We wind inductors on ring cores with two separate coil halves ("wings") from one wire, and today this is done by hand. We want a two-station automatic butterfly coil winding machine to sell to coil makers.

1. Volume is about 60 machines a year. It is a middle-priced product.
2. Ring cores measure 12 to 35 mm outside, with bores of 8 to 30 mm. A wound coil weighs up to 0.2 kg. Parts may be exchanged when the core size changes.
3. Enamelled copper wire measures 0.35 to 1.2 mm, up to 1.8 m a coil, half in each wing. It comes from spools on the floor behind the machine.
4. A turn takes no more than 1.8 s.
5. Cores arrive loose in bulk. They must be sorted, loaded, wound and unloaded without an operator.
6. Finished coils drop into the customer's tray at the right-hand end. The tray is 200 x 250 mm, 60 mm high, and weighs up to 10 kg full.
7. In operation the machine stays within 2.0 m wide, 1.25 m deep and 2.1 m high, spools excluded.
8. It weighs no more than 300 kg. Two people can move it over a level floor, after which it stands firm.
9. Supplies are 220 V, 50 Hz, 800 W, and compressed air at 0.4 to 0.6 MPa.
10. A stop button takes away drive power and air. No raised part of the machine may then fall.
11. Electrics and winding drives can be reached and taken out without lifting the table.

**Design reasoning**

**What one turn asks for**

Each wing uses 0.9 m of wire, and its loose tail must pass through the bore at every turn. The tail has to hang somewhere, be caught and be drawn tight without scraping its enamel. The turn has 1.8 s.

**Hook or shuttle**

A ring shuttle, filled with wire and run round through the bore, is the first alternative. It must be opened round each core and refilled for each wing. On a ring of 24 mm radius, 1.2 mm wire takes 0.6/24 = 2.5 % strain and keeps that curve. A hook 4 mm thick needs no filling and draws the wire straight, so I take the hook.

The head feeds a tail down through the bore. A flyer lays it over the outside, the hook rises, catches it and pulls it down, and the clamp indexes one pitch. For the second wing the clamp turns the ring over.

**The hook goes under the table**

The hook's beam is 917 mm long. Standing above the core, which lies 1240 mm from the floor, it would end at 2157 mm, over the limit. Between the cabinet's floor and the table there are 935 mm. A rod cylinder of 700 mm stroke needs over 1400 mm, so the drive is a toothed belt beside a 15 mm rail.

At full travel the hook's saddle is 616 mm below the core. A doubled wire of that depth clears 1.23 m of tail, against 0.9 m needed. The tail hangs in a clear polycarbonate tube of its own, away from rail and belt.

**Tension**

The 400 W servo gives 1.27 N m on 120 mm a turn: 1.27 x 2π/0.12 = 66 N. With two legs sharing the pull, 1.2 mm wire sees 33/1.13 = 29 MPa. The same force would put over 300 MPa into 0.35 mm wire and break it. The servo's torque limit is therefore set for each wire, which an air cylinder could not do as finely.

**Holding, indexing and turning the core**

The hook must pass through the middle of the index table, so this runs on a crossed roller ring with a 35 mm bore. A 180-tooth ring gear, an 18-tooth pinion and a 4:1 gearbox turn the motor's 0.32 N m into about 11 N m. About 5 kg at a mean radius of 0.1 m, brought to 180° a second in 0.05 s, needs 5 x 0.1² x 63 = 3 N m.

The clamp's jaws have a curved channel with a 10° taper. On a 25 mm core the wire pulls 20 mm from the held wall: 66 x 20/8 = 165 N on the channel walls, which pushes each jaw outward with 165 x tan 10° = 29 N. The air gripper closes with 72 N at the lowest pressure. Its linked fingers share the downward pull, so the upper jaw keeps 72 - 66/2 = 39 N. A 35 mm core with a 30 mm bore has a longer lever, and its pull must stay below 59 N.

With the index in its middle position, the wire twists a 35 mm core about the turnover spindle with 66 x 16 = 1.1 N m. The stepper and its 2:1 belt give 1.6 N m.

**The flyer steps aside**

The flyer's fingers must meet the wire, miss the clamp and then press the wire into the hook. One fixed circle cannot do all three. The flyer stands on an air slide of 15 mm stroke and swings 212° on a spindle, belt and stepper like the clamp's.

**Head**

A 12 x 5 ball screw and a 200 W servo with brake lift the head: about 700 N for an estimated 4 kg. Geared 30 mm rollers feed the wire through a five-roller straightener and a nozzle of 1.5 mm bore. The feed gives 1 N m, or 67 N at the rollers, more than their 80 N nip can pass on by friction.

Shearing 1.2 mm copper takes about 1.13 x 180 = 204 N. A 32 mm cylinder gives 320 N at 0.4 MPa; a 25 mm one would give 196 N and fail.

**One loader, one transfer**

A bowl sorts the cores. The loader takes each by its bore and sets it in the first station, 211 mm away. Reaching the second would need 615 mm of traverse. The front transfer already passes both stations, so it hands bare cores on to the second and carries finished coils to the tray. This costs a hand-over. Both belt axes have 55 N at speed. Their hardest move, 20 mm in 0.1 s, asks for 4 x 0.02/0.1² = 8 m/s², or 40 N even for 5 kg.

**Frame, materials and processes for 60 a year**

This volume pays for programs and drilling jigs, not for moulds or casting patterns.

- The frame is welded mild steel tube, 40 mm with 1.5 mm wall, under 1.2 mm sheet skins. It is lighter than a plate base and easily welded.
- The table is 12 mm aluminium, laser-cut, with a stainless cover.
- Station parts are milled from aluminium 6061, which keeps moving masses low. Simple flat ones, such as the column's rib, are laser-cut.
- Spindles, rollers and flyer fingers are turned from stainless 303. Gears are hobbed from C45; the feed gears, 240 a year, need a special hob for their taller teeth. Hook and blade are hardened O1.
- Motors, rails, cylinders, bearings, grippers and most electrics are bought.

Most pieces that must line up on the core sit on dowels. The second of most pairs is a diamond pin, so scatter in hole distance cannot jam the pair. The track's two round dowels stand 986 mm apart and could bind in the same way, so its right-hand hole is a slot 6 mm long.

**Leads and hoses**

Three energy chains serve the transfer, traverse and loader lift. Each turning unit's leads hang in a free loop of 340 mm that has to span 310 mm. The leads and hoses that move with the loader rise through the operator box's post.

**Assembly and service**

1. Weld and coat the frame; fit feet and casters.
2. Build the hook drives aside, set them in, and hang the doors.
3. Lay on the table and screw the drives to it from below.
4. Bring the wired electric panel in through the rear hatch.
5. Fit stations, crossbeam, track, loader and operator box, then the guard, which is not in the model yet.

A hook drive comes out through the front doors, the electrics through the hatch.

**Check against the brief**

- *Cores:* met for 25 x 15 x 10 mm, missed for other sizes, whose jaws, core track and bowl are still to be designed; the present bowl's outlet is 26 mm wide. The loaded hook is 3.6 mm plus two wires wide, so an 8 mm bore with one layer takes wire to 1.1 mm only: missed for 1.2 mm. That pairing needs an exchange hook with a saddle under 8 - 4 x 1.2 = 3.2 mm, its beak tested at full pull.
- *Coil weight 0.2 kg:* met. The weakest gripper presses with 38 N, so at a friction of 0.1 its two jaws hold 7.6 N against a weight of 2 N.
- *Wire length:* met. The tube holds a tail of about 0.99 m. Two pay-off arms with eyelets lead the wire up from the floor spools.
- *Wire thickness:* to be tested. In the rollers' grooves 1.2 mm wire parts the feed gears by 1.2 - 2 x 0.12 = 0.96 mm. With teeth of plain height the contact ratio would fall below one above about 0.95 mm wire, and the pinch roller would be driven unevenly. The teeth therefore stand 1.25 mm above the pitch circle instead of 1 mm. That leaves a ratio of (16.17 - 12.80)/2.95 = 1.14 at the thickest wire, and 0.25 mm of room at the roots with the nip empty. Thin wire depends on a low, steady torque limit.
- *Turn time:* to be tested. Four slide steps (0.4 s), the flyer out and back (0.47 s) and the hook's last rise and its pull (0.41 s) make 1.28 s, as its first rise runs alongside the flyer's return; with allowances I plan 1.35 s. Of the 1.8 s that leaves 0.45 s for the index step.
- *Unattended running:* to be tested with a full bowl, counting missed catches, hand-overs and drops into the tray.
- *Tray:* met. The shelf is 240 x 300 mm and stiffened by its band. A full tray, centred 105 mm past the table's edge, puts 98 x 105/450 = 23 MPa into its 3 mm plate alone.
- *Size:* met without the guard, 1.74 m wide with the loader at its left end, 1.10 m deep, 1.83 m high. That leaves the guard 0.26 m of width, 0.15 m of depth and 0.27 m of height, to be checked once it is drawn.
- *Mass:* to be tested. It is specified at 239 kg, the estimated sum of the pieces without the guard, so the first machine will be weighed with it.
- *Moving and standing:* met, with four 100 kg casters and four levelling feet that lift the wheels 4 mm. Three casters alone would carry 300 kg, and at 3 % rolling resistance two people push about 90 N.
- *Supplies:* voltage and air met. The 800 W are to be tested: the servos total 1400 W but never all work at full load. At an efficiency of 88 % the 48 V and 24 V supplies can draw (350 + 120)/0.88 = 534 W, and the bowl takes 40 W, which leaves the servos and their drives a mean of 226 W. Their mean load over a cycle must be worked out, and the stations slowed or staggered if it is higher.
- *Stop:* to be tested. Drive power and air go. Brakes hold heads, hooks and flyer arms, and a check valve holds the loader. Without a brake a flyer arm could swing down: with its fingers it weighs 0.12 kg and turns the spindle with at most 0.12 x 9.81 x 0.06 = 0.07 N m. That is 0.04 N m at the stepper, whose spring-applied brake holds 0.5 N m. The grippers lose their air, so a core in transit may drop. It weighs 0.2 kg at most and is cleared away before the restart; air held in the grippers would keep a caught finger clamped.
- *Access:* met, but tightly: a hook drive drops 6 mm off its dowels and has just under 8 mm below it. With its head it is 927 mm long, so it must lean to pass the 904 mm high door opening.
- *Guarding:* missing. Moving parts above the table are open and the doors have no interlock. The machine needs its own guard round all that moves over the table and past its edges, with the stop button left outside, and guard and doors need switches in the stop circuit; 300 - 239 = 61 kg is left for them.
- *Cost:* not costed. The parts list must be priced for 60 a year, and the buyer asked for a price limit.

Weak spots still open:
- The hook rod has only 0.02 mm of room on its carriage's rib. The tolerances of rib and slot must be worked out so that they cannot jam.
- Diamond pins in the hook beam leave 3 mm walls, which the tightest press fit loads close to yield. They need a thicker beam, or holes reamed to suit each pin.

The model that follows still lacks the exchange jaws, core tracks, bowls and hook, the guard and the switches, and I hold back its release until it has them.

design.py (build123d, millimetres) builds the pieces and their assembly, and ends with product, the parts list, where each made piece names the folder of its shop programs. Its other words: bodies: what moves as one, the first standing still; joins: how the copies of a body hold; joints: a tree, each at 0 in the pose drawn; stops: copies that meet at the end of a range; couples: gears, screws, belts and cables; springs: their two ends; cables: drawn only; order: each copy with the way it comes from, and how far; show: about six seconds of the product at work; bends: pressed aside as the other moves; yearly: how many are made in a year; spec: the ratings, loads, sizes and flows of such a product; drives: what moves each axis; tools: tool points with their payload. Part 1 of 6:

FILE: design.py
"""Two-station hook winder that lays butterfly windings on ring cores of 12 to 35 mm."""
import math
from collections import Counter, namedtuple
from functools import cache

from build123d import *


# ---------------------------------------------------------------- drawing aids
CUT = Mode.SUBTRACT
WAYS = {"+X": (1, 0, 0), "-X": (-1, 0, 0), "+Y": (0, 1, 0), "-Y": (0, -1, 0), "+Z": (0, 0, 1), "-Z": (0, 0, -1)}
ORIGIN = (0, 0, 0)
LEAD_IN, BACKLASH = 0.5, 0.06
PITCH = {3: 0.5, 4: 0.7, 5: 0.8, 6: 1, 8: 1.25, 16: 2}
CLEARANCE = {3: 3.4, 4: 4.5, 5: 5.5, 6: 6.6, 8: 9}
COUNTERBORE = {3: 6.5, 4: 8, 5: 10, 6: 11, 8: 15}
CAP_HEAD = {3: 5.5, 4: 7, 5: 8.5, 6: 10, 8: 13}
KEY = {3: 2.5, 4: 3, 5: 4, 6: 5, 8: 6}
STANDARD = {"Cap": "ISO4762", "Button": "ISO7380", "Sunk": "ISO10642", "Set": "ISO4026"}


def level(z):
    """The plane at height z; it extrudes upward."""
    return Plane.XY.offset(z)


def front(y):
    """The plane of x and z at depth y; it extrudes toward the front."""
    return Plane.XZ.offset(-y)


def side(x):
    """The plane of y and z at x; it extrudes to the right."""
    return Plane.YZ.offset(x)


def facing(way, at=ORIGIN, x=None):
    """A place at a point whose z axis points that way."""
    return Location(Plane(at, WAYS[x or ("+Y" if way[1] == "X" else "+X")], WAYS[way]))


def both(half, middle=0):
    return (middle - half, middle + half)


def grid(xs, ys, zs):
    xs, ys, zs = (v if isinstance(v, (tuple, list)) else (v,) for v in (xs, ys, zs))
    return [(x, y, z) for x in xs for y in ys for z in zs]


def polar(r, angle):
    return (r * math.cos(math.radians(angle)), r * math.sin(math.radians(angle)))


def circle_of(d, count, z, start=45):
    return [(*polar(d / 2, start + k * 360 / count), z) for k in range(count)]


def spot(place, point=ORIGIN):
    """Where a point of a placed piece lies."""
    return tuple(round(v, 3) for v in (place * Pos(point)).position)


def heading(place, way):
    return tuple(round(b - a, 3) for a, b in zip(spot(place), spot(place, WAYS[way])))


def rect(a, b, r=0):
    return [(a[0], b[0], r), (a[1], b[0], r), (a[1], b[1], r), (a[0], b[1], r)]


def octagon(size, corner):
    h, c = size / 2, size / 2 - corner
    return [(h, -c), (h, c), (c, h), (-c, h), (-h, c), (-h, -c), (-c, -h), (c, -h)]


def outline(plane, corners):
    """A sketch through corners (a, b), or (a, b, radius) where they are rounded."""
    points, spans = [Vector(c[:2]) for c in corners], []
    for k, (p, corner) in enumerate(zip(points, corners)):
        r = corner[2] if len(corner) > 2 else 0
        a, b = (points[k - 1] - p).normalized(), (points[(k + 1) % len(points)] - p).normalized()
        half = math.radians(a.get_angle(b)) / 2
        spans.append((p + a * r / math.tan(half), p + (a + b).normalized() * (r / math.sin(half) - r), p + b * r / math.tan(half)) if r else (p, p, p))
    with BuildSketch() as sketch:
        with BuildLine():
            for before, span in zip([spans[-1], *spans], spans):
                if (span[0] - before[2]).length > 1e-6:
                    Line(before[2], span[0])
                if (span[2] - span[0]).length > 1e-6:
                    ThreePointArc(*span)
        make_face()
    return plane * sketch.sketch


def bent(plane, path, t, r):
    """The section of a sheet with square bends of inner radius r; the sheet lies left of the path."""
    points = [Vector(p) for p in path]
    lefts = [Vector(0, 0, 1).cross((b - a).normalized()) for a, b in zip(points, points[1:])]
    near, far = [path[0]], [tuple(points[0] + lefts[0] * t)[:2]]
    for p, a, b in zip(points[1:], lefts, lefts[1:]):
        turns_left = a.cross(b).Z > 0
        near.append((p.X, p.Y, r + t if turns_left else r))
        far.append((*tuple(p + (a + b) * t)[:2], r if turns_left else r + t))
    return outline(plane, [*near, path[-1], tuple(points[-1] + lefts[-1] * t)[:2], *far[::-1]])


def slot(a, b, length, width):
    return rect(both(length / 2, a), both(width / 2, b), min(length, width) / 2)


def block(x, y, z, mode=Mode.ADD):
    with Locations((x[0], y[0], z[0])):
        Box(x[1] - x[0], y[1] - y[0], z[1] - z[0], align=Align.MIN, mode=mode)


def boss(way, points, d, height, mode=Mode.ADD):
    with Locations(*[facing(way, p) for p in points]):
        Cylinder(d / 2, height, align=(Align.CENTER, Align.CENTER, Align.MIN), mode=mode)


@cache
def cutter(*profile):
    with BuildPart() as p:
        revolve(outline(Plane.XZ, [(0, profile[0][1]), *profile, *([(0, profile[-1][1])] if profile[-1][0] else [])]), Axis.Z)
    return p.part


def sink(tool, places):
    with Locations(*places):
        add(tool, mode=CUT)


def hole(way, points, d, depth):
    """Plain holes into the face that looks that way."""
    sink(cutter((d / 2, 0), (d / 2, -depth)), [facing(way, p) for p in points])


def bore(way, points, d, depth):
    """Seats with a lead-in, into the face that looks that way."""
    sink(reamer(d, depth), [facing(way, p) for p in points])


def teeth(plane, count, high=1):
    """The sketch of an involute spur gear of module 1, a tooth on +x; its teeth stand so high above the pitch circle."""
    pitch = count / 2
    base, root, tip = pitch * math.cos(math.radians(20)), pitch - high - 0.25, pitch + high
    involute = lambda r: math.tan(a := math.acos(min(base / r, 1))) - a
    half = lambda r: math.degrees((math.pi / 2 - BACKLASH) / count + involute(pitch) - involute(r))
    foot = pitch - 0.9
    flank = [(root, half(foot) + math.degrees(0.25 / root)), (foot, half(foot)), (pitch, half(pitch)), (tip, half(tip))]
    edges = []
    for k in range(count):
        at = k * 360 / count
        rising, falling = ([polar(r, at + s * a) for r, a in flank] for s in (-1, 1))
        edges += [Edge.make_line(*rising[:2]), Edge.make_three_point_arc(*rising[1:]), Edge.make_line(rising[-1], falling[-1]),
                  Edge.make_three_point_arc(*falling[:0:-1]), Edge.make_line(*falling[1::-1]), Edge.make_line(falling[0], polar(root, at + 360 / count - flank[0][1]))]
    return plane * Face(Wire(edges))


def on(places, body="frame"):
    """Places, each with the body that carries it; {} in the body's name stands for the station's number."""
    return [(at, body.format(k)) for k, at in enumerate(places if isinstance(places, list) else [places], 1)]


class Pattern:
    """Like fasteners at some points of a face that looks one way; the pattern repeats at each site."""
    count = Counter()

    def __init__(self, piece, way, points, sites, last=None):
        self.piece, self.sites, self.kinds = piece, sites, [piece] * (len(points) - 1) + [last or piece]
        self.seats = [[at * facing(way, p) for p in points] for at, _ in sites]
        self.names = [[self.next_name(kind) for kind in self.kinds] for _ in sites]
        self.every.append(self)

    def next_name(self, piece):
        Pattern.count[piece] += 1
        return f"{piece}-{Pattern.count[piece]}"

    def seen_from(self, at):
        """The seats in the coordinates of a piece that stands at a place, or at the first of several."""
        at = at[0] if isinstance(at, list) else at
        return [at.inverse() * seat for site in self.seats for seat in site]


class Screws(Pattern):
    """Its points lie where the thread begins, and its heads stand grip above them."""
    every = []

    def __init__(self, head, d, length, way, points, grip, sites, sunk=0):
        super().__init__(f"{head} screw M{d}x{length}", way, points, sites)
        self.head, self.d, self.length, self.grip, self.sunk = head, d, length, grip, sunk

    def heads(self):
        return [seat * Pos(0, 0, self.length if self.head == "Set" else self.grip) for site in self.seats for seat in site]


class Dowels(Pattern):
    """Its points lie on the face that the dowels are pressed into, and they stand proud of it. Where the second of a pair is a diamond pin, the first sets the place and the second only the angle."""
    every, sizes = [], {"Base dowel": (6, 20), "Beam dowel": (6, 24), "Locating pin": (4, 12)}

    def __init__(self, piece, way, points, proud, sites, diamond=None):
        super().__init__(piece, way, points, sites, diamond)
        (self.d, self.length), self.proud, self.diamond = Dowels.sizes[piece], proud, diamond

    def feet(self, piece):
        """A diamond pin is pressed in with its lands across the line to its round mate."""
        line = lambda site: Location(Plane(site[1].position, site[1].position - site[0].position, heading(site[1], "+Z")))
        return [(line(site) if kind == self.diamond else seat) * Pos(0, 0, self.proud - self.length) for site in self.seats for seat, kind in zip(site, self.kinds) if kind == piece]


def reamer(d, depth):
    return cutter((d / 2 + LEAD_IN, 0), (d / 2, -LEAD_IN), (d / 2, -depth))


def ream(at, *patterns, through=0):
    """The holes that dowels are pressed into."""
    for s in patterns:
        sink(reamer(s.d, through or s.length - s.proud + 1), s.seen_from(at))


def locate(at, *patterns, through=0, gap=0):
    """The holes of a piece that is set over dowels, gap above the face that they stand in."""
    for s in patterns:
        sink(reamer(s.d, through or s.proud - gap + 1), [seat * Pos(0, 0, gap) * Rot(180, 0, 0) for seat in s.seen_from(at)])


def drill(at, *patterns):
    """Clearance holes for screws, with their counterbores or countersinks."""
    for s in patterns:
        r, top = CLEARANCE[s.d] / 2, s.grip
        if s.head == "Sunk":
            mouth = [(1.12 * s.d, top), (r, top - 1.12 * s.d + r)]
        else:
            mouth = [(COUNTERBORE[s.d] / 2, top + s.sunk), (COUNTERBORE[s.d] / 2, top), (r, top)] if s.sunk else [(r, top)]
        sink(cutter(*mouth, (r, 0)), s.seen_from(at))


def tap(at, *patterns, through=0):
    """Tapped holes for screws: blind, with room for the tap and the drill's point, or through a wall."""
    for s in patterns:
        r, pitch = s.d / 2, PITCH[s.d]
        if s.head == "Set":
            tool = cutter((r, through), (r, -2))
        elif through:
            tool = cutter((r, 0), (r, -through))
        else:
            thread, core = math.ceil(s.length - s.grip + 1.5 * pitch), r - pitch / 2
            drilled = thread + math.ceil(2 * pitch)
            tool = cutter((r, 0), (r, -thread), (core, -thread), (core, -drilled), (0, -drilled - core / math.tan(math.radians(59))))
        sink(tool, s.seen_from(at))


class Threads:
    """The tapped holes of a bought part."""

    def __init__(self, d, way, points, depth, pitch=None):
        self.d, self.way, self.points, self.depth, self.pitch = d, way, points, depth, pitch or PITCH[d]

    def cut(self):
        hole(self.way, self.points, self.d, self.depth)

    def screws(self, head, length, grip, sites, sunk=0):
        return Screws(head, self.d, length, self.way, self.points, grip, sites, sunk)

    def listed(self, male=False):
        return [{"male": male, "d": self.d, "pitch": self.pitch, "from": p, "to": spot(facing(self.way, p), (0, 0, -self.depth))} for p in self.points]


Gripper = namedtuple("Gripper", "length width body top stroke mount finger")


# ---------------------------------------------------------------- cabinet and table
FLOOR = Location()
WIDTH, DEPTH, CORNER, SKIN = 1150, 750, 25, 1.2
SKIRT_Z, SILL_Z, SKIRT_NOTCH = 110, 131, both(338, 4)
TABLE_Z, COVER_T, TABLE_T, BAND_H, BAND_T, BAND_GAP = 1110, 1, 12, 40, 1.5, 0.5
TABLE = Pos(0, 0, TABLE_Z)
UNDERSIDE = -COVER_T - TABLE_T
TUBE, RAIL_H, TUBE_WALL, TUBE_R = 40, 30, 1.5, 3
INSIDE_X, INSIDE_Y = WIDTH / 2 - SKIN, DEPTH / 2 - SKIN
FRAME_BOTTOM, FRAME_TOP = SILL_Z + RAIL_H, TABLE_Z + UNDERSIDE
LONG_RAIL, SHORT_RAIL, CROSS_RAIL = WIDTH - 2 * CORNER, 2 * (INSIDE_Y - TUBE), 2 * (INSIDE_X - TUBE)
LEG_X, RAIL_Y, LEG = (LONG_RAIL - TUBE) / 2, INSIDE_Y - TUBE / 2, FRAME_TOP - RAIL_H - FRAME_BOTTOM
RAIL_LEVELS = (SILL_Z + RAIL_H / 2, FRAME_TOP - RAIL_H / 2)
CROSS_Y, RIVET_NUT_D = 24, 9
SEAM_LEGS = [Pos(x, 0, FRAME_BOTTOM) for x in both(INSIDE_X - TUBE / 2)]  # behind the skins' seams
PANEL_LEG_X = 465
HATCH_X, HATCH_Z, HATCH_LAP = both(480), (375, 1040), 26  # the opening in the back
HATCH_NUTS = [*grid(both(HATCH_X[1] + HATCH_LAP / 2), INSIDE_Y, both(305, sum(HATCH_Z) / 2)), *grid(both(165), INSIDE_Y, (HATCH_Z[0] - HATCH_LAP / 2, HATCH_Z[1] + HATCH_LAP / 2))]
CLINCH_D, CLINCH_SHANK = 6.4, 0.9
LUG, LUG_T = 40, 10
LUGS = [Pos(p) for p in grid(both(INSIDE_X - TUBE - LUG / 2), (*both(255), CROSS_Y + (TUBE + LUG) / 2), FRAME_TOP)]
PAD_T, FOOT_X, CASTER_X, FOOT_Y = 12, 520, 388, 315
PAD_Z = SILL_Z - PAD_T
CORNERS = grid(both(1), both(1), 0)
FEET = [Pos(sx * FOOT_X, sy * FOOT_Y) for sx, sy, _ in CORNERS]
CASTERS = [Pos(sx * CASTER_X, sy * FOOT_Y, PAD_Z) for sx, sy, _ in CORNERS]
PADS = [at * Rot(0, 0, 90 - 90 * sx) for at, (sx, _, _) in zip(CASTERS, CORNERS)]
CASTER_H, WHEEL_D, TRAIL = 115, 75, 22
DOOR_MID, DOOR_W, DOOR_H, DOOR_T, DOOR_GAP = 50, 338, 900, 20, 2
DOOR_Z = FRAME_BOTTOM + 1
DOORS = [facing("-Y", (DOOR_MID + s * (DOOR_W + DOOR_GAP) / 2, -DEPTH / 2, DOOR_Z)) for s in both(1)]
OPENING = both(DOOR_W + 1.5 * DOOR_GAP, DOOR_MID)
HINGE_IN = 11
HINGE_X = DOOR_W / 2 - HINGE_IN
HINGES = [[door * facing(way, (s * HINGE_X, y, -HINGE_IN)) for way, y in (("+Y", SKIN), ("-Y", DOOR_H - SKIN))] for door, s in zip(DOORS, both(1))]
STILES = [Pos(x, -RAIL_Y, FRAME_BOTTOM) for x in both(DOOR_W + 8 + TUBE / 2, DOOR_MID)]
LOUVRE_L, LOUVRE_W, LOUVRE_H, LOUVRE_PITCH, LOUVRE_ROWS, LOUVRE_X, LOUVRE_Y = 68, 14, 5, 24, 7, 81, 47
LOCK_AT, LOCK_D = (-134, 450, 0), 22
LOCK = DOORS[1] * Pos(LOCK_AT)
TONGUE_X, TONGUE_Y, TONGUE_T = (DOOR_W / 2 - 9, DOOR_W / 2 + 16), both(40, LOCK_AT[1]), 2
MULLION_W, MULLION_T, MULLION_IN = 40, 5, DOOR_T + TONGUE_T + 0.5
MULLION = Pos(DOOR_MID, MULLION_IN - DEPTH / 2, FRAME_BOTTOM)
CATCH, CATCH_H = MULLION * facing("-Y", (-12, 0, 520)), MULLION_IN - SKIN
CAM_Z, CAM_T = -MULLION_IN - MULLION_T - 0.8, 3
CAM_THREAD = Threads(4, "-Z", [(0, 0, CAM_Z - CAM_T + 1)], 10)
LOCK_THREAD = Threads(LOCK_D, "+Z", [ORIGIN], 12, 1.5)
VALVES = facing("+Y", (-410, -INSIDE_Y, 1007))
VALVE_COUNT, VALVE_PITCH = 12, 10
FAN, MAINS = (facing("-Y", (x, INSIDE_Y, 280)) for x in (0, 430))
ISOLATOR = facing("-X", (INSIDE_X, 150, 800))
AIR_UNIT, AIR_HOLE = facing("+Y", (-400, DEPTH / 2, 300)), facing("+Y", (-320, DEPTH / 2, 300))
SHELF_X, SHELF_Y, SHELF_T, SHELF_H = (WIDTH / 2 - 35, 780), (-210, 90), 3, 30
GUARD, DIVIDER = TABLE * Pos(455, 100), TABLE * Pos(60, 67)
BRACKET_T = 3

# ---------------------------------------------------------------- catalogue sizes
RAIL_SIZE, RAIL_PITCH, RAIL_GRIP, BLOCK_L, BLOCK_W, BLOCK_H = 15, 60, 9.7, 61, 34, 28  # HGR15 rail, HGH15CA block
BLOCK_THREADS = Threads(4, "+Z", grid(both(13), both(13), BLOCK_H), 6)
SERVO_60, SERVO_PILOT, SERVO_SHAFT = circle_of(70, 4, 0), 50, 14  # 60 mm servo flange
SERVO_40, INDEX_PILOT, INDEX_GEARBOX_L = circle_of(46, 2, 0), 30, 48  # 40 mm servo flange, on a planetary gearbox
STEPPER_THREADS, STEPPER_PILOT, STEPPER_SIZE, STEPPER_L = Threads(4, "+Z", grid(both(23.57), both(23.57), 0), 10), 38.1, 57, 56  # NEMA 23
GEARBOX_THREADS, GEARBOX_PILOT = Threads(3, "+Z", circle_of(35, 4, 0), 7), 22
SHAFT, FLAT = 8, 0.5
KEYS = {SHAFT: (2, 0.8, 1), SERVO_SHAFT: (5, 2, 2.3)}  # DIN 6885: width, height over the shaft, depth in the hub
BELT_PITCH, BELT_W, BELT_T, BELT_LEVEL, BELT_FACE = 5, 9, 1.8, 9, 26.6  # HTD 5M; the belt's teeth are left off
GRIPPER = Gripper(52, 33, 19, 25, 6, Threads(4, "-Z", grid(both(13), 0, 0), 9), Threads(3, "+Z", grid((13, 19), 0, 25), 5))  # MHF2-12D
CLAMP_GRIPPER = Gripper(72, 43, 25, 33, 8, Threads(5, "-Z", grid(both(19), 0, 0), 10), Threads(4, "+Z", grid((17, 26), 0, 33), 6))  # MHF2-16D
GRIPPER_REACH, LOADER_REACH, SQUEEZE = 53, 66, 1  # a finger has SQUEEZE of its stroke left when its jaw meets the core
NOSE_THREADS = Threads(4, "+Z", grid(both(17), 0, 0), 8)  # TN16 twin-rod cylinder
TWIN_W, TWIN_T, NOSE_T = 54, 21, 8
CHAIN_H, CHAIN_W, CHAIN_WALL, CHAIN_PITCH, CHAIN_LUG = 28, 24, 3, 30, (5, 15)
CORE_OD, CORE_ID, CORE_H, CORE_EDGE = 25, 15, 10, 1.2  # the jaws are exchanged for other cores
POST_D, POST_WALL, POST_FOOT_T = 25, 2, 14


def pulley_r(count):
    """The outside radius of an HTD 5M pulley."""
    return count * BELT_PITCH / math.tau - 0.57


# ---------------------------------------------------------------- winding stations, about the hook's axis on the table top
STATION_X, STATION_PITCH, HOOK_Y = -92, 404, -80
STATIONS = [TABLE * Pos(STATION_X + k * STATION_PITCH, HOOK_Y) for k in range(2)]


def stations(place):
    return [at * place for at in STATIONS]


def on_uprights(places):
    """The sites of something that both turnover units and both flyers have."""
    return on(places[:2], "index {}") + on(places[2:], "shuttle {}")


BASE_T, BASE_X, BASE_Y = 12, (-145, 85), (-150, 212)
GUIDE_TOP, BRUSH_D, BRUSH_H = 56, 28, 10
RING_BORE, RING_OD, RING_H, RING_Z = 35, 95, 15, BASE_T + 2  # RU66 crossed roller ring
INNER_THREADS, OUTER_THREADS = Threads(4, "-Z", circle_of(45, 4, 0), 12), Threads(4, "+Z", circle_of(83, 4, RING_H), 12)
RINGS = stations(Pos(0, 0, RING_Z))
RING_TEETH, PINION_TEETH, GEAR_T = 180, 18, 10
TURNTABLE_Z, TURNTABLE_T = RING_Z + RING_H - 1, 10
RING_GEARS = stations(Pos(0, 0, TURNTABLE_Z - GEAR_T))
PINION_AT = (-(RING_TEETH + PINION_TEETH) / 2, 0, 0)
INDEX_MOTORS = stations(Pos(PINION_AT))
PINIONS = [at * Rot(0, 0, 180 / PINION_TEETH) for at in INDEX_MOTORS]
PINION_Z = (5, TURNTABLE_Z - GEAR_T - 1, 24.5)
PINION_GUARD_X, PINION_GUARD_TOP, PINION_ROOM = (-122, -RING_TEETH / 2 - 2.5), TURNTABLE_Z - 1, 24
TURNTABLE_R = RING_TEETH / 2 + 3  # overhangs the teeth wherever they meet the pinion
CORE_Z, UPRIGHT_Y, UPRIGHT_T = 130, -76, 12  # clamp, spindle and belt lie behind the track
TURN_MOTOR_Z, HOUSING, HOUSING_L = 175, 85, 42
TURN_SPAN, TAKE_UP, MOTOR_SLOT = 104.4, 2.5, 5  # a belt of 315 lies snug at this span; its motor slides so far either way
TURN_MOTOR_X = -math.sqrt(TURN_SPAN ** 2 - (TURN_MOTOR_Z - CORE_Z) ** 2)
UPRIGHT_FRONT = UPRIGHT_Y - UPRIGHT_T
TURN_TEETH, TURN_BELT_Y = (14, 28), UPRIGHT_FRONT + 21
TURN_MOTOR_AT = (TURN_MOTOR_X, UPRIGHT_FRONT, TURN_MOTOR_Z)
TURN_MOTORS = stations(facing("+Y", TURN_MOTOR_AT))
HOUSINGS = stations(facing("-Y", TURN_MOTOR_AT))
PLUG_AT, PLUG_D = (16, HOUSING / 2, HOUSING_L / 2), 12
SPINDLE_BEARING, SPINDLE_SPAN, BEARING_PILOT, BEARING_SHOULDER = (12, 17.1, 28, 8), 20, 3, 22  # 6001; the first stands out of its block and pilots it in the upright
SPINDLE_SHOULDER, END_GAP = UPRIGHT_FRONT + BEARING_PILOT + GRIPPER_REACH, 0.2  # the journal ends short, so that the washer clamps the inner rings
SPINDLE_END = SPINDLE_SHOULDER - SPINDLE_SPAN - SPINDLE_BEARING[3] + END_GAP
FLANGE_R, FLANGE_T, FLANGE_FLAT, SWITCH_R, SWITCH_SPACER = 26, 6, 5, 47.5, 14  # the home switch ends 1.5 off the flange and finds its flat
CLAMPS = stations(facing("+Y", (0, -GRIPPER_REACH, CORE_Z), "+Z"))

# The flyer faces the clamp from behind, on a spindle like the clamp's, and stands on an air slide, the shuttle. Pushed forward, its first finger takes the tail from
# under the ring. Drawn back, it swings past the clamp and holds the wire beside the rising hook; pushed forward again, it presses the wire into the hook's gullet,
# while the second finger keeps the trailing wire over the hook's point. It returns drawn back, clear of the hanging tail
FLYER_Y, FLYER_T, FLYER_MOTOR_DIP, SHUTTLE_STROKE = 44, 6, 20, 15
FLYER_R, FLYER_START, FLYER_SWING, FLYER_TRAIL = 60, 12, 212, 26  # the first finger starts so far before the hook's axis, and the second trails it
FLYER_UNITS = stations(Pos(0, FLYER_Y - GRIPPER_REACH) * Rot(0, 0, 180))
FLYER_BACK, FLYER_FOOT = FLYER_Y - GRIPPER_REACH - UPRIGHT_FRONT, (90, 135)
FLYER_MOTOR_AT = (polar(-TURN_SPAN, FLYER_MOTOR_DIP)[0], UPRIGHT_FRONT, CORE_Z + polar(-TURN_SPAN, FLYER_MOTOR_DIP)[1])
FLYER_MOTORS = [at * facing("+Y", FLYER_MOTOR_AT) for at in FLYER_UNITS]
FLYER_BRAKES, BRAKE_L = [at * Pos(0, 0, -STEPPER_L) for at in FLYER_MOTORS], 36  # they keep the arms from swinging down at a stop
FLYERS = stations(facing("-Y", (0, FLYER_Y, CORE_Z)) * Rot(0, 0, -180 - FLYER_START))
FLYER_FINGER_AT, FLYER_FINGER_D = [(0, FLYER_R, 0), (*polar(FLYER_R, 90 - FLYER_TRAIL), 0)], 6
FLYER_FINGERS = [at * Pos(p) for at in FLYERS for p in FLYER_FINGER_AT]
FINGER_R, GROOVE_R, GROOVE_PAST = 8, 1, 2.5  # pushed forward, the groove lies so far past the hook's axis
SHUTTLE_W, SHUTTLE_L, SHUTTLE_H, SHUTTLE_NOSE = 62, 86, 40, 10  # MXS16-20, its stroke set by its stop screws
SHUTTLES = stations(Pos(108, FLYER_BACK, BASE_T))
SHUTTLE_THREADS, SHUTTLE_NOSE_THREADS = Threads(5, "-Z", grid(both(18), 48, 0), 12), Threads(5, "-Y", grid(both(10, 2), 0, 15), SHUTTLE_NOSE)
SPINDLES = [*CLAMPS, *(at * Rot(0, 0, 180) for at in FLYERS)]
SPINDLE_BLOCKS = [at * facing("-Y", (0, UPRIGHT_FRONT, CORE_Z)) for at in (*STATIONS, *FLYER_UNITS)]
SPINDLE_PULLEYS = [at * Pos(0, 0, TURN_BELT_Y + GRIPPER_REACH - 11) * Rot(0, 0, 90) for at in SPINDLES]
SPINDLE_SWITCHES = [*stations(facing("+Y", (0, UPRIGHT_Y + SWITCH_SPACER, CORE_Z - SWITCH_R), "-Z")), *(at * facing("+Y", (SWITCH_R, UPRIGHT_Y + SWITCH_SPACER, CORE_Z)) for at in FLYER_UNITS)]

COLUMN_X, COLUMN_W, COLUMN_Y, COLUMN_T, COLUMN_TOP, RIB_T = 36, 60, 112, 15, 545, 8
COLUMN_SIDES, COLUMN_BACK = both(COLUMN_W / 2, COLUMN_X), COLUMN_Y + COLUMN_T
MOUNT_H, MOUNT_Y = 53, (COLUMN_Y - 15, COLUMN_Y + 71)
SCREW_Y, SCREW_LEAD, LIFT_STROKE = COLUMN_BACK + 22, 5, 150
FIXED_END_Z, FREE_END_Z, NUT_Z, NUT_ARM_H, COUPLING_Z = 505, 252, 440, 30, 548
LIFT_MOTORS = stations(facing("-Z", (COLUMN_X, SCREW_Y, COLUMN_TOP + MOUNT_H)))
COUPLING_HUBS, COUPLING_SCREW_Y = (6, 29), 10.5  # its two clamp screws
LIFTS = stations(facing("-Y", (COLUMN_X, COLUMN_Y, COLUMN_TOP - BLOCK_L / 2), "-Z"))
FIXED_ENDS, FREE_ENDS, NUT_ARMS, COUPLINGS = (stations(Pos(COLUMN_X, SCREW_Y, z)) for z in (FIXED_END_Z, FREE_END_Z, NUT_Z, COUPLING_Z))
BEAM_T, BEAM_Z = 8, (532, 597)
CENTRE_POST = Pos(98, HOOK_Y + MOUNT_Y[1] + BEAM_T / 2, TABLE_Z)
POST_CAP, POST_CAP_H = CENTRE_POST * Pos(0, 0, BEAM_Z[0]), 30
LAMP_POST, LAMP_Z = TABLE * Pos(440, 145), 278
PAYOFFS, PAYOFF_L = stations(Pos(-105, 400)), 302

# ---------------------------------------------------------------- heads, about the hook's axis under the head's floor
HEAD_Z, HEAD_H, HEAD_FLOOR_T, HEAD_PLATE_T = 360, 180, 8, 10
HEADS = stations(Pos(0, 0, HEAD_Z))


def heads(place):
    return [at * place for at in HEADS]


HEAD_BACK = COLUMN_Y - BLOCK_H
HEAD_FACE, HEAD_FRONT, FRONT_T = HEAD_BACK - HEAD_PLATE_T, -34, 8
HEAD_LEFT, FEED_Z, FEED_TEETH, WEB_X, WEB_T, WEB_Z = -14, 152, 30, 16, 8, 75  # the rollers lie behind the front plate
ROLLER_R = FEED_TEETH / 2
FEED_MOTORS = heads(facing("-X", (WEB_X + WEB_T, ROLLER_R, FEED_Z), "+Z"))
ROLLERS, PINCH_ROLLERS = (heads(facing("-X", (0, y, FEED_Z), "+Z")) for y in (ROLLER_R, -ROLLER_R))
PIVOT_Y, PIVOT_Z, ARM_X, ARM_T, SPRING_Z, SPRING_D, SPRING_WIRE, SPRING_L = -21, 118, -14, 12, 171, 7, 1, 17
SPRING_COILS, SPRING_FREE, SPRING_SEAT, SPRING_RANGE, TAB_TOP = 8, 22, 5.5, 3.5, 208
PINCH_BEARING = (8, 10.6, 16, 5)  # 688
PIVOTS = heads(facing("-X", (WEB_X, PIVOT_Y, PIVOT_Z)))
SPRING_AT = (ARM_X - ARM_T / 2, HEAD_FRONT + SPRING_RANGE, SPRING_Z)
NOZZLES, NOZZLE_D, NOZZLE_TIP, NOZZLE_TOP = heads(Pos(0, 0, WEB_Z)), 5, 39, 91
# The straightener stands between the feed rollers and the nozzle, after the wire's last bend and in the plane of that bend
STRAIGHTENERS, STRAIGHTENER_PITCH = heads(Pos(0, 0, 113)), 7
STRAIGHTENER_THREADS = Threads(4, "+X", grid(WEB_X, 26, (-16, 6)), 8)
INLET_T, LINER_HOLE = 6, 4.2
CUTTER_SIZE, CUTTER_BORE, CUT_STROKE = 45, 32, 5
CUTTERS = heads(facing("-X", (15, 0, HEAD_FLOOR_T + CUTTER_SIZE / 2), "+Z"))
CUTTER_PLATE_T, CUTTER_GUIDE = 5.5, (-14, 14)
CUTTER_THREAD = Threads(4, "+Z", grid((0, -13), 0, 0), CUTTER_PLATE_T)
FINGER_SLIDES, FINGER_STROKE, FINGER_T, SLIDE_H = heads(Pos(30, 22, 0) * Rot(0, 0, -30)), 75, 4, 13
EYELET_D, EYELET_H = 12, 6
SLIDE_THREADS, SLIDE_TABLE_THREADS = Threads(3, "+Z", grid(both(54), 0, 0), 6), Threads(3, "-Z", grid(both(10, FINGER_STROKE / 2), 0, -SLIDE_H), 4.5)
SENSOR_X, SENSOR_D, SENSOR_TILT = -18, 14, 7  # from the raised head it looks past the jaws at the ring's far wall, 9.6 from the hook's axis
CORE_SENSORS, SENSOR_SEAT = heads(Pos(SENSOR_X, 0) * Rot(0, -SENSOR_TILT, 0)), SENSOR_D + 0.2
WING_X, WING_T, WING_END = -88, 8, 190
ENTRIES, ENTRY_T, ENTRY_LUG = heads(facing("+Y", (WING_X - 11, WING_END, 135))), 8, (-12, -5)
LINER_AT, ENTRY_PULLEY_R = (-1, -21, ENTRY_T), 11  # the wire comes up from the pay-off arm, over a pulley and into the liner
ENTRY_PULLEYS = [at * facing("+X", (ENTRY_LUG[1], LINER_AT[1] + ENTRY_PULLEY_R + 0.5, ENTRY_T + 17)) for at in ENTRIES]

# ---------------------------------------------------------------- belt axes: x along the rail from the block's middle, z up from the beam
CARRIAGE_T, BUFFER_D, BUFFER_H, IDLER_H = 8, 12, 20, 17
CLAMP_L, CLAMP_TEETH, CLAMP_Z, CLAMP_PLATE_T, BELT_SQUEEZE = 62, 6, (3, 23), 3, 0.2  # so many teeth hold each end of a belt
CLAMP_Y, SWITCH_Y, FLAG_T, FLAG_Z = (BELT_FACE - BELT_T + BELT_SQUEEZE, 36.5), 43, 1.5, 9.5  # the flag passes 2.5 over the home switch
CARRIAGE_TOP = BLOCK_H + CARRIAGE_T


class BeltAxis:
    """A rail with a toothed belt beside it, a motor at one end and an idler on a sliding plate at the other."""

    def __init__(self, places, body, travel, rail, count, motor_x, motor_z, idler_x, beam_t, clamp_x=0, buffer_y=15):
        self.places, self.body, self.travel, self.rail, self.count, self.beam_t = places, body, travel, rail, count, beam_t
        self.y, self.motor_x, self.motor_z, self.idler_x = BELT_FACE + pulley_r(count), motor_x, motor_z, idler_x
        self.motors = self.at(facing("+Z" if motor_z < 0 else "-Z", (motor_x, self.y, motor_z)))
        self.idlers, self.clamps = self.at(Pos(idler_x, self.y)), self.at(Pos(clamp_x, 0))
        self.tensioners = self.at(Pos(idler_x, self.y, -beam_t))
        self.buffers = [at * Pos(x, buffer_y) for at in places for x in (travel[0] - (BLOCK_L + BUFFER_D) / 2, travel[1] + (BLOCK_L + BUFFER_D) / 2)]
        self.switches = self.at(Pos(travel[0] + clamp_x + 25, SWITCH_Y))
        self.rail_screws = rail_screws(places, rail, 2 if rail[1] - rail[0] > 500 else 1)
        self.buffer_screws = Screws("Cap", 4, 25, "+Z", [ORIGIN], BUFFER_H - 4, on(self.buffers), 4)
        self.switch_screws = Screws("Button", 3, 12, "+Z", [ORIGIN], 7, on(self.switches))
        self.tension_screws = Screws("Cap", 4, 16, "-Z", grid(0, both(14), 0), 6, on(self.tensioners))
        self.idler_screws = Screws("Cap", 6, IDLER_H + beam_t + 6, "+Z", [ORIGIN], IDLER_H + beam_t, on(self.tensioners))
        self.block_screws = BLOCK_THREADS.screws("Cap", 8, 3.5, on(places, body), CARRIAGE_T - 3.5)
        self.clamp_screws = Screws("Cap", 4, 10, "+Z", grid(both(9), 31, BLOCK_H), 3.5, on(self.clamps, body), CARRIAGE_T - 3.5)
        self.belt_screws = Screws("Cap", 4, 16, "+Y", grid((-19, 0, 19), CLAMP_Y[0], 18.5), CLAMP_Y[1] - CLAMP_Y[0] + FLAG_T, on(self.clamps, body))

    def at(self, place):
        return [at * place for at in self.places]

    def machine_beam(self):
        tap(self.places, self.rail_screws, self.buffer_screws, self.switch_screws, self.tension_screws, through=self.beam_t if self.beam_t < 20 else 0)
        hole("+Z", [spot(self.places[0].inverse() * self.switches[0], (LEAD_HOLE, 0, 0))], LEAD_HOLE_D, self.beam_t)
        extrude(outline(level(-self.beam_t), slot(self.idler_x, self.y, 16, 9)), self.beam_t, mode=CUT)


def rail_holes(length):
    count = int((length - 20) // RAIL_PITCH) + 1
    return [(length - (count - 1) * RAIL_PITCH) / 2 + k * RAIL_PITCH for k in range(count)]


def rail_screws(places, span, step):
    xs = [span[0] + x for x in rail_holes(span[1] - span[0])[::step]]
    return Screws("Cap", 4, 20, "+Z", grid([x for x in xs if abs(x) > BLOCK_L / 2 + 4], 0, 0), RAIL_GRIP, on(places))


HOOK_OUT, HOOK_BLOCK_Z, HOOK_TIP_Z, HOOK_D, HOOK_L, HOOK_ROD_D, HOOK_GRIP = 56, -205, 100, 4, 115, 12, 16
HOOK = BeltAxis(stations(facing("-Y", (0, HOOK_OUT, HOOK_BLOCK_Z), "-Z")), "hook {}", (-115, 585), (-145, 615), 24, 655, -12, -160, 12, 4)
BEAM_HEAD_T = 10  # screwed to the table from below, so that a hook drive comes out through the doors
HOOK_BEAM_TOP = UNDERSIDE - BEAM_HEAD_T
HOOK_BEAM_X, HOOK_BEAM_Y = (HOOK_BLOCK_Z - HOOK_BEAM_TOP, 735), (-22, 78)
RIB_W, RIB_SEAT = 6, 3  # the rod sits astride the carriage's rib, so far behind its own axis
HOOK_ROD_L = HOOK_TIP_Z - HOOK_L + HOOK_GRIP - HOOK_BLOCK_Z + 20
HOOK_RODS, HOOKS = stations(Pos(0, 0, HOOK_BLOCK_Z - 20)), stations(Pos(0, 0, HOOK_TIP_Z) * Rot(0, 0, 180))
THROAT_W, SADDLE_R, SADDLE_Z, HOOK_FLAT = 1.5, 1.8, -6.5, 0.4
BRACES = stations(Pos(27, HOOK_OUT + HOOK.beam_t, FRAME_BOTTOM + SKIN - TABLE_Z))
TAIL_TUBE, TAIL_TUBE_X, CHUTE_T = 30, (-191, 670), 2
CHUTE_X, CHUTE_TOP = (-180, 600), HOOK_OUT + TAIL_TUBE / 2 + CHUTE_T

TRANSFER = BeltAxis([Pos(470, -346, 1233)], "transfer", (-485, 215), (-1040, 420), 20, -1020, -6, 442, 22)
MOTOR_RECESS = TRANSFER.beam_t + TRANSFER.motor_z  # brings the motor's shaft under the belt
TRACK, TRACK_X, TRACK_Y = TRANSFER.places[0], (-1050, 463), (-9, 71)
TRACK_POST_H = spot(TRACK)[2] - TRANSFER.beam_t - TABLE_Z
TRACK_POSTS = [TABLE * Pos(x, -310) for x in (-500, -25, 486)]
TRAY_X, TRAY_FLOOR, TRAY_T = (-771, 198), -51, 1.5
STATION_SENSOR = (58, 10, 30)
STATION_SENSORS = [TRACK * Pos(-636 + k * STATION_PITCH, TRACK_Y[1] - STATION_SENSOR[1] / 2) for k in range(2)]
SENSOR_LEAD_X = -STATION_SENSOR[0] / 2 - 9
REACH_STROKE, REACH_X, REACH_NOSE, SEAT_T = 175, -23, 106, 10
REACH = TRACK * facing("+Y", (REACH_X, REACH_NOSE, CARRIAGE_TOP + TWIN_T / 2))
TRANSFER_GRIPPER_AT = (-30, HOOK_Y - REACH_STROKE - spot(TRACK)[1], TABLE_Z + CORE_Z - spot(TRACK)[2])
TRANSFER_GRIPPER = TRACK * facing("-X", TRANSFER_GRIPPER_AT, "+Z")

TRAVERSE = BeltAxis([facing("+Y", (-470, -208, 1484), "-X")], "traverse", (-223, 77), (-253, 107), 20, 145, 24, -248, 12, 21, 0)
BEAM, LOADER_BEAM_X, LOADER_BEAM_Y = TRAVERSE.places[0], (-268, 175), (-13, 71)
LOADER_POST, LOADER_POST_T, LOADER_FOOT_T = TABLE * Pos(-425, -220), 12, 12
PICK_X, LOADER_STROKE, LOADER_ARM_Z, LOADER_ARM_T, MAST_T = -303, 100, 1311, 10, 12
LOADER_LIFT = facing("-Z", (-399, spot(BEAM)[1] + CARRIAGE_TOP + TWIN_T / 2, LOADER_ARM_Z + LOADER_ARM_T))
CHECK_THREAD = Threads(5, "+X", [(TWIN_W / 2, 0, -128)], 6)  # the port that lifts
CHECK_VALVE = LOADER_LIFT * facing("+X", CHECK_THREAD.points[0])  # shuts the air in when the supply drops
LOADER_GRIPPER = facing("-Z", (PICK_X, HOOK_Y, TABLE_Z + CORE_Z + LOADER_REACH - 3), "+Y")
STEM_H = LOADER_ARM_Z - spot(LOADER_GRIPPER)[2]
LOADER_ARM, MAST = Pos(PICK_X, HOOK_Y, LOADER_ARM_Z), Pos(-468, -156, LOADER_ARM_Z + LOADER_ARM_T)
NEST, NEST_POST = TABLE * Pos(PICK_X, HOOK_Y, TRACK_POST_H), TABLE * Pos(PICK_X, HOOK_Y + 70)
NEST_FLOOR, NEST_RIM, NEST_L = CORE_Z - CORE_H / 2 - TRACK_POST_H, 6, 150
NEST_EYE = (0, -(CORE_OD + CORE_ID) / 4, NEST_FLOOR - 4)  # a sensor looks up at the first core's wall
NEST_SENSOR = NEST * facing("-Z", NEST_EYE)
BOWL = TABLE * Pos(PICK_X - 85, HOOK_Y + NEST_L + 111)  # its outlet ends 1.5 short of the core track, so that it can shake


class Chain:
    """An energy chain: its loop's centre is the origin, its runs point to -x, and its back lies on z = 0."""

    def __init__(self, place, radius, fixed, moving, way, straight, lap):
        self.place, self.radius, self.runs, self.straight, self.lap = place, radius, ((fixed, way), (moving, -way)), straight, lap
        self.lugs = [grid([-run - x for x in CHAIN_LUG], s * (radius - 8), 0) for run, s in self.runs]

    def screws(self, end, length, spacer, body):
        return Screws("Cap", 3, length, "+Z", [(x, y, -spacer) for x, y, _ in self.lugs[end]], CHAIN_WALL + spacer, on(self.place, body))


TRACK_CHAIN = Chain(TRACK * facing("-Y", (255, TRACK_Y[0] - TRAY_T, TRAY_FLOOR + TRAY_T + CHAIN_H / 2 + 59)), 59, 1000, 209, -1, 0, (485, 505))
BEAM_CHAIN = Chain(facing("-Y", (-718, -220, 1604), "-X"), 35, 252, 291, 1, 1, (0, 214))
MAST_CHAIN = Chain(facing("-Y", (-412, -180, 1672), "+Z"), 30, 97, 92, -1, 0, (0, 97))

# ---------------------------------------------------------------- operator box, about the middle of its lower front edge
BOX_W, BOX_H, BOX_D, BOX_T, BOX_BACK_T = 256, 188, 72, 1.5, 3
BOX = facing("-Y", (-433, -310, 1331))
CONSOLE, STAY_X, STAY_D = TABLE * Pos(-433, -258), 36, 16
CONSOLE_H = spot(BOX)[2] - TABLE_Z
CONSOLE_TOP = CONSOLE * facing("-Z", (0, 0, CONSOLE_H))
SCREEN_AT, BEZEL, SCREEN_CUT = (-24, 117, 0), (196, 134, 8), (176, 114)
SCREEN_THREADS = Threads(3, "-Z", grid(both(92), both(61), 0), 6.5)
BUTTON_X, BUTTON_YS, BUTTON_D = 96, (155, 99, 68), 16
BUTTONS = [BOX * Pos(BUTTON_X, y) for y in BUTTON_YS]
BUTTON_THREAD = Threads(BUTTON_D, "+Z", [ORIGIN], 12, 1)

# ---------------------------------------------------------------- electric panel, seen from the hatch; it parts the electrics from the hook drives
PANEL_T, PANEL_W, PANEL_H = 4, 950, 640
PANEL = facing("+Y", (0, CROSS_Y + TUBE / 2 + PANEL_T, 380), "-X")
DIN_Y, DIN_L, SERVO_ROW, STEPPER_ROW = 540, 800, 330, 100
DIN_RAIL = PANEL * Pos(0, DIN_Y)
DIN_UNITS = {"Terminal strip": (320, 120, 50, 42), "PLC": (150, 180, 90, 75), "Logic supply": (0, 40, 125, 113), "Safety relay": (-70, 23, 100, 110),
             "Contactor": (-140, 45, 77, 86), "Breaker": (-340, 36, 82, 70)}  # x, width, height, depth
CONTACTOR_PITCH, SERVO_DRIVE, STEPPER_DRIVE = -60, (40, 150, 125), (34, 110, 76)
SERVO_DRIVES = [PANEL * Pos(100 - 65 * k, SERVO_ROW) for k in range(6)]
STEPPER_DRIVES = [PANEL * Pos(420 - 55 * k, STEPPER_ROW) for k in range(8)]
FILTER, MOTOR_SUPPLY = PANEL * Pos(-400, SERVO_ROW), PANEL * Pos(-150, STEPPER_ROW)
BOWL_CONTROL = PANEL * Pos(230, SERVO_ROW, -PANEL_T) * Rot(0, 180, 0)  # it is set for each size of core, so it faces the left door
BOARD_SIZE, BOARD_T, BOARD_HOLES, BOARD_GAP = (100, 70), 1.6, grid(both(45), both(30), 0), 8
TERMINAL_Y, FEED_X, INPUT_X, BRAKE_XS = 29, -30, 15, (-30, -10, 10, 30, -20, 20)  # the flyers' brakes come last
BOARD = PANEL * Pos(240, SERVO_ROW, BOARD_GAP)
EARTH = PANEL * Pos(-410, 70)
DOOR_STUDS, EARTH_LUG_T = [door * facing("-Z", (s * 130, 260, -SKIN), "-Y") for door, s in zip(DOORS, both(1))] + [facing("-Y", (400, DEPTH / 2, 440), "-Z")], 0.8
EARTH_STUDS = [TABLE * facing("-Z", (470, 220, UNDERSIDE)), MULLION * facing("+Y", (0, MULLION_T, 60), "-Z"), *(at * Pos(0, 0, EARTH_LUG_T) for at in DOOR_STUDS)]

GROMMET_D = 36
GROMMETS = [TABLE * Pos(-345, -310), TABLE * Pos(-500, -130), *stations(Pos(45, COLUMN_Y + 125)), *stations(Pos(-200, -65))]
BUSH_D, BOX_BUSH = 20, CONSOLE * Pos(0, 0, CONSOLE_H + BOX_H - BOX_T)
LEAD_HOLE, LEAD_HOLE_D = 18, 7  # past each belt axis's home switch

# ---------------------------------------------------------------- screws; those on moving parts, and all set screws, are set with medium thread lock
TABLE_SCREWS = Screws("Sunk", 8, 20, "+Z", [ORIGIN], TABLE_T, on(LUGS))
CASTER_SCREWS = Screws("Cap", 6, 12, "-Z", grid(both(36), both(23), 0), 3, on(CASTERS))
HINGE_SCREWS = Screws("Cap", 5, 16, "+Z", [ORIGIN], 2, [(at, body) for pair, body in zip(HINGES, ("left door", "right door")) for at in pair])

CAM_SCREW = CAM_THREAD.screws("Button", 8, 1, on(LOCK, "lock"))
CATCH_SCREW = Screws("Cap", 4, 16, "+Z", [ORIGIN], 11, on(CATCH), CATCH_H - 11)
VALVE_THREADS = Threads(4, "-Z", grid(both(53.5), both(31), 0), 8)
FAN_THREADS, ISOLATOR_THREADS, AIR_THREADS = Threads(4, "-Z", grid(both(52.5), both(52.5), 0), 8), Threads(4, "-Z", grid(both(24), both(24), 0), 8), Threads(4, "-Z", grid(both(25), 20, 0), 8)
VALVE_SCREWS, FAN_SCREWS, ISOLATOR_SCREWS, AIR_SCREWS = (t.screws("Button", 8, SKIN, on(at)) for t, at in ((VALVE_THREADS, VALVES), (FAN_THREADS, FAN), (ISOLATOR_THREADS, ISOLATOR), (AIR_THREADS, AIR_UNIT)))
HANDLE_THREAD = Threads(4, "+Y", [(0, 20, -SKIN - 7)], 15.6)
HANDLE_SCREW = Screws("Set", 4, 8, "+Y", [(0, 5, -SKIN - 7)], 0, on(ISOLATOR))
SHELF_SCREWS = Screws("Button", 5, 12, "+Z", grid(SHELF_X[0] + 14, (-180, -60, 60), -COVER_T), SHELF_T + COVER_T, on(TABLE))
GUARD_SCREWS = Screws("Cap", 5, 12, "+Z", grid((15, 75), -22, -COVER_T), BRACKET_T + COVER_T, on([GUARD, DIVIDER]))
PAYOFF_SCREWS = Screws("Cap", 6, 20, "+Z", grid(0, (14, 42), -COVER_T), 10 + COVER_T, on(PAYOFFS))
BASE_SCREWS = Screws("Cap", 6, 25, "+Z", grid((BASE_X[0] + 8, BASE_X[1] - 8), (BASE_Y[0] + 8, BASE_Y[1] - 8), -COVER_T), BASE_T + COVER_T, on(STATIONS))
INNER_SCREWS = INNER_THREADS.screws("Cap", 16, 9, on(RINGS), 5)
OUTER_SCREWS = OUTER_THREADS.screws("Cap", 16, TURNTABLE_T - 1, on(RINGS, "index {}"))
GEAR_SCREWS = Screws("Cap", 5, 20, "+Z", circle_of(124, 4, GEAR_T), TURNTABLE_T, on(RING_GEARS, "index {}"))
INDEX_MOTOR_SCREWS = Screws("Cap", 4, 16, "-Z", SERVO_40, 5, on(INDEX_MOTORS))
PINION_SCREWS = Screws("Set", 3, 4, "+X", [(SHAFT / 2 - FLAT, 0, 11)], 0, on(PINIONS, "index rotor {}"))
PINION_GUARD_SCREWS = Screws("Cap", 4, 16, "+Z", grid(PINION_AT[0] - 2, both(19), BASE_T), 10.5, on(STATIONS), PINION_GUARD_TOP - BASE_T - 10.5)
UPRIGHT_SCREWS = Screws("Cap", 5, 16, "-Z", grid((-70, 8), UPRIGHT_Y - UPRIGHT_T / 2, TURNTABLE_Z + TURNTABLE_T), 4.5, on(STATIONS, "index {}"), 5.5)
FLAG_SCREWS = Screws("Cap", 6, 20, "-Z", [(-112, UPRIGHT_Y - UPRIGHT_T / 2, TURNTABLE_Z + TURNTABLE_T)], TURNTABLE_T, on(STATIONS, "index {}"))  # the home switch finds its head
INDEX_SWITCHES = stations(Pos(-112, UPRIGHT_Y - UPRIGHT_T / 2 + 16, BASE_T) * Rot(0, 0, 90))
INDEX_SWITCH_SCREWS = Screws("Cap", 3, 12, "+Z", [ORIGIN], 7, on(INDEX_SWITCHES))
SPINDLE_SWITCH_SCREWS = Screws("Cap", 3, 25, "+Z", [(0, 0, -SWITCH_SPACER)], 7 + SWITCH_SPACER, on_uprights(SPINDLE_SWITCHES))
SPINDLE_MOTOR_SCREWS = STEPPER_THREADS.screws("Button", 20, UPRIGHT_T, on_uprights(TURN_MOTORS + FLYER_MOTORS))
HOUSING_SCREWS = Screws("Cap", 4, 55, "+Z", grid(both(34), both(34), 0), HOUSING_L + 4, on(HOUSINGS, "index {}"))
SPINDLE_BLOCK_SCREWS = Screws("Cap", 4, 30, "+Z", grid(both(15), both(15), 0), 23.5, on_uprights(SPINDLE_BLOCKS), 4.5)
SPINDLE_SITES = on(SPINDLES[:2], "turnover {}") + on(SPINDLES[2:], "flyer {}")
FLANGE_SCREWS = CLAMP_GRIPPER.mount.screws("Sunk", 12, FLANGE_T, SPINDLE_SITES)
SPINDLE_SCREWS = Screws("Button", 5, 10, "-Z", [(0, 0, SPINDLE_END)], 1.2 + END_GAP, SPINDLE_SITES)
SHUTTLE_SCREWS = SHUTTLE_THREADS.screws("Cap", 16, 6.5, on(SHUTTLES), BASE_T - 6.5)
FLYER_FOOT_SCREWS = SHUTTLE_NOSE_THREADS.screws("Cap", 20, UPRIGHT_T, on(SHUTTLES, "shuttle {}"))
FLYER_FINGER_SCREWS = [Screws("Set", 3, 5, way, [spot(facing(way, (x, y, FLYER_T / 2)), (0, 0, FLYER_FINGER_D / 2))], 0, on(FLYERS, "flyer {}")) for way, (x, y, _) in zip(("-X", "+X"), FLYER_FINGER_AT)]
CLAMP_JAWS, JAWS = ([(at * Rot(0, 0, turn) * Pos(off, 0), f"{name} {jaw}") for at, name in grippers for jaw, turn in (("a", 0), ("b", 180))]
                    for grippers, off in ((on(CLAMPS, "clamp {}"), SQUEEZE), (on(TRANSFER_GRIPPER, "transfer grip") + on(LOADER_GRIPPER, "loader grip"), 0)))
CLAMP_JAW_SCREWS, JAW_SCREWS = CLAMP_GRIPPER.finger.screws("Cap", 10, 5, CLAMP_JAWS), GRIPPER.finger.screws("Cap", 8, 4, JAWS)
PULLEYS = {"Motor pulley": (TURN_TEETH[0], SHAFT, 21, on(TURN_MOTORS, "turnover rotor {}") + on(FLYER_MOTORS, "flyer rotor {}")),
           "Spindle pulley": (TURN_TEETH[1], 14, 11, [(at, body) for at, (_, body) in zip(SPINDLE_PULLEYS, SPINDLE_SITES)]),
           "Hook pulley": (HOOK.count, SERVO_SHAFT, 21, on(HOOK.motors, "hook rotor {}")),
           "Stepper pulley": (TRANSFER.count, SHAFT, BELT_LEVEL - TRANSFER.motor_z, on(TRANSFER.motors, "transfer rotor") + on(TRAVERSE.motors, "traverse rotor"))}  # teeth, bore, belt's height, sites
PULLEY_SCREW_Z = {name: 9 if height > 15 else height for name, (_, _, height, _) in PULLEYS.items()}  # in a hub, or between the teeth
PULLEY_SCREWS = {name: Screws("Set", 4, 6, "+X", [(d / 2 - FLAT - 0.01 * (name == "Spindle pulley"), 0, PULLEY_SCREW_Z[name])], 0, sites) for name, (_, d, _, sites) in PULLEYS.items()}
COLUMN_SCREWS = Screws("Cap", 6, 20, "-Z", grid(both(11, COLUMN_X), COLUMN_Y + COLUMN_T / 2, BASE_T), 5.5, on(STATIONS), 6.5)
RIB_FOOT_SCREWS = Screws("Cap", 4, 16, "-Z", grid(COLUMN_SIDES[0] - RIB_T / 2, (COLUMN_Y + 40, COLUMN_Y + 77), BASE_T), 7, on(STATIONS), 5)
RIB_SCREWS = Screws("Cap", 5, 16, "-X", grid(COLUMN_SIDES[0], COLUMN_Y + COLUMN_T / 2, (70, 220, 440)), RIB_T, on(STATIONS))
RIB_TOP_SCREWS = Screws("Cap", 5, 16, "-X", grid(COLUMN_SIDES[0], both(20, SCREW_Y), COLUMN_TOP + 14), RIB_T, on(STATIONS))
MOUNT_SCREWS = Screws("Cap", 6, 35, "+Z", grid(both(14, COLUMN_X), COLUMN_Y + COLUMN_T / 2, COLUMN_TOP), 25, on(STATIONS), MOUNT_H - 25)
LIFT_MOTOR_SCREWS = Screws("Cap", 5, 16, "-Z", SERVO_60, 7, on(LIFT_MOTORS))
LIFT_RAIL = (-30, LIFT_STROKE + 30)
LIFT_RAIL_SCREWS = rail_screws(LIFTS, LIFT_RAIL, 1)
LIFT_BUFFERS = [at * Pos(LIFT_STROKE + (BLOCK_L + BUFFER_D) / 2, 15) for at in LIFTS]
LIFT_BUFFER_SCREWS = Screws("Cap", 4, 25, "+Z", [ORIGIN], BUFFER_H - 4, on(LIFT_BUFFERS), 4)
LIFT_SWITCHES = stations(facing("+X", (COLUMN_SIDES[0], SCREW_Y + 16, NUT_Z - 5)))  # on the rib; it finds the ball nut's flange at the top
LIFT_SWITCH_SCREWS = Screws("Cap", 3, 12, "+Z", [ORIGIN], 7, on(LIFT_SWITCHES))
FIXED_END_SCREWS = Screws("Cap", 5, 40, "+Y", grid(both(23), -22, (6, 19)), 32.5, on(FIXED_ENDS))
FREE_END_SCREWS = Screws("Cap", 5, 40, "+Y", grid(both(23), -22, 10), 32.5, on(FREE_ENDS))
NUT_SCREWS = Screws("Cap", 4, 20, "-Z", [(*polar(16, a), 0) for a in (-45, 45, 135, 225)], 10, on(NUT_ARMS, "head {}"))
NUT_ARM_X = (COLUMN_SIDES[1] + 3, COLUMN_SIDES[1] + 15)
NUT_ARM_SCREWS = Screws("Cap", 5, 20, "-Y", grid(sum(NUT_ARM_X) / 2, HEAD_BACK, both(8, NUT_Z + NUT_ARM_H / 2)), HEAD_PLATE_T, on(STATIONS, "head {}"))
HEAD_SCREWS = BLOCK_THREADS.screws("Cap", 10, 5.5, on(LIFTS, "head {}"), HEAD_PLATE_T - 5.5)
HEAD_FLOOR_SCREWS = Screws("Cap", 5, 16, "-Z", grid((2, 68), HEAD_BACK - HEAD_PLATE_T / 2, HEAD_FLOOR_T), HEAD_FLOOR_T, on(HEADS, "head {}"))
ANGLE_SCREWS = Screws("Cap", 5, 16, "-Y", grid(HEAD_LEFT + 8, HEAD_FACE, (WEB_Z + 17, WEB_Z + 55)), WEB_T, on(HEADS, "head {}"))
FEED_MOTOR_SCREWS = GEARBOX_THREADS.screws("Cap", 10, 4.5, on(FEED_MOTORS, "head {}"), WEB_T - 4.5)
ROLLER_SCREWS = Screws("Set", 4, 4, "+X", [(SHAFT / 2 - FLAT, 0, -8.5)], 0, on(ROLLERS, "feed {}") + on(PINCH_ROLLERS, "pinch roller {}"))
PIVOT_SCREWS = Screws("Cap", 5, 16, "-Z", [ORIGIN], WEB_T, on(PIVOTS, "head {}"))
PIVOT_L = WEB_X - ARM_X + ARM_T + 0.2
PIVOT_END_SCREWS = Screws("Button", 4, 8, "+Z", [(0, 0, PIVOT_L)], 1, on(PIVOTS, "head {}"))
NOZZLE_BLOCK_SCREWS = Screws("Cap", 4, 14, "+X", grid(WEB_X, both(6), WEB_Z + 6), WEB_T, on(HEADS, "head {}"))
NOZZLE_SCREWS = Screws("Set", 4, 6, "-X", [(-5, 0, 6)], 0, on(NOZZLES, "head {}"))
HOLDER_SCREWS = Screws("Set", 3, 5, "-Y", [(0, -NOZZLE_D / 2, -12)], 0, on(NOZZLES, "head {}"))  # sets the nozzle's gap to the blade
INLET_SCREWS = Screws("Cap", 4, 12, "+Z", grid(WEB_X + WEB_T / 2, (-20, -8), HEAD_H), INLET_T, on(HEADS, "head {}"))
FRONT_SCREWS = Screws("Cap", 4, 14, "-Y", grid(WEB_X + WEB_T / 2, HEAD_FRONT, (WEB_Z + 22, WEB_Z + 62)), FRONT_T, on(HEADS, "head {}"))
WING_SCREWS = Screws("Cap", 4, 14, "-Y", grid(WING_X + WING_T / 2, HEAD_FRONT, both(5.5, HEAD_H - 11)), FRONT_T, on(HEADS, "head {}"))
STRAIGHTENER_SCREWS = STRAIGHTENER_THREADS.screws("Cap", 14, WEB_T, on(STRAIGHTENERS, "head {}"))
SPRING_SCREWS = Screws("Set", 8, 12, "-Y", [SPRING_AT], 0, on(HEADS, "head {}"))  # sets the nip from 15 N for thin wire to 80 N for thick
ENTRY_SCREWS = Screws("Cap", 4, 16, "+Z", grid(11 + WING_T / 2, both(15), 0), ENTRY_T, on(ENTRIES, "head {}"))
ENTRY_PULLEY_SCREWS = Screws("Button", 4, 16, "+Z", [ORIGIN], 9, on(ENTRY_PULLEYS, "head {}"))
TUBE_BRACKET_SCREWS = Screws("Cap", 4, 10, "-Y", grid(70, HEAD_FACE, (125, 165)), BRACKET_T, on(HEADS, "head {}"))
CUTTER_SCREWS = Screws("Cap", 4, 50, "+X", grid(-CUTTER_SIZE / 2, both(15), -36), CUTTER_SIZE - 2, on(CUTTERS, "head {}"), 2)
BLADE_SCREWS = CUTTER_THREAD.screws("Cap", 10, 5, on(CUTTERS, "cutter {}"))
SLIDE_SCREWS = SLIDE_THREADS.screws("Cap", 12, HEAD_FLOOR_T, on(FINGER_SLIDES, "head {}"))
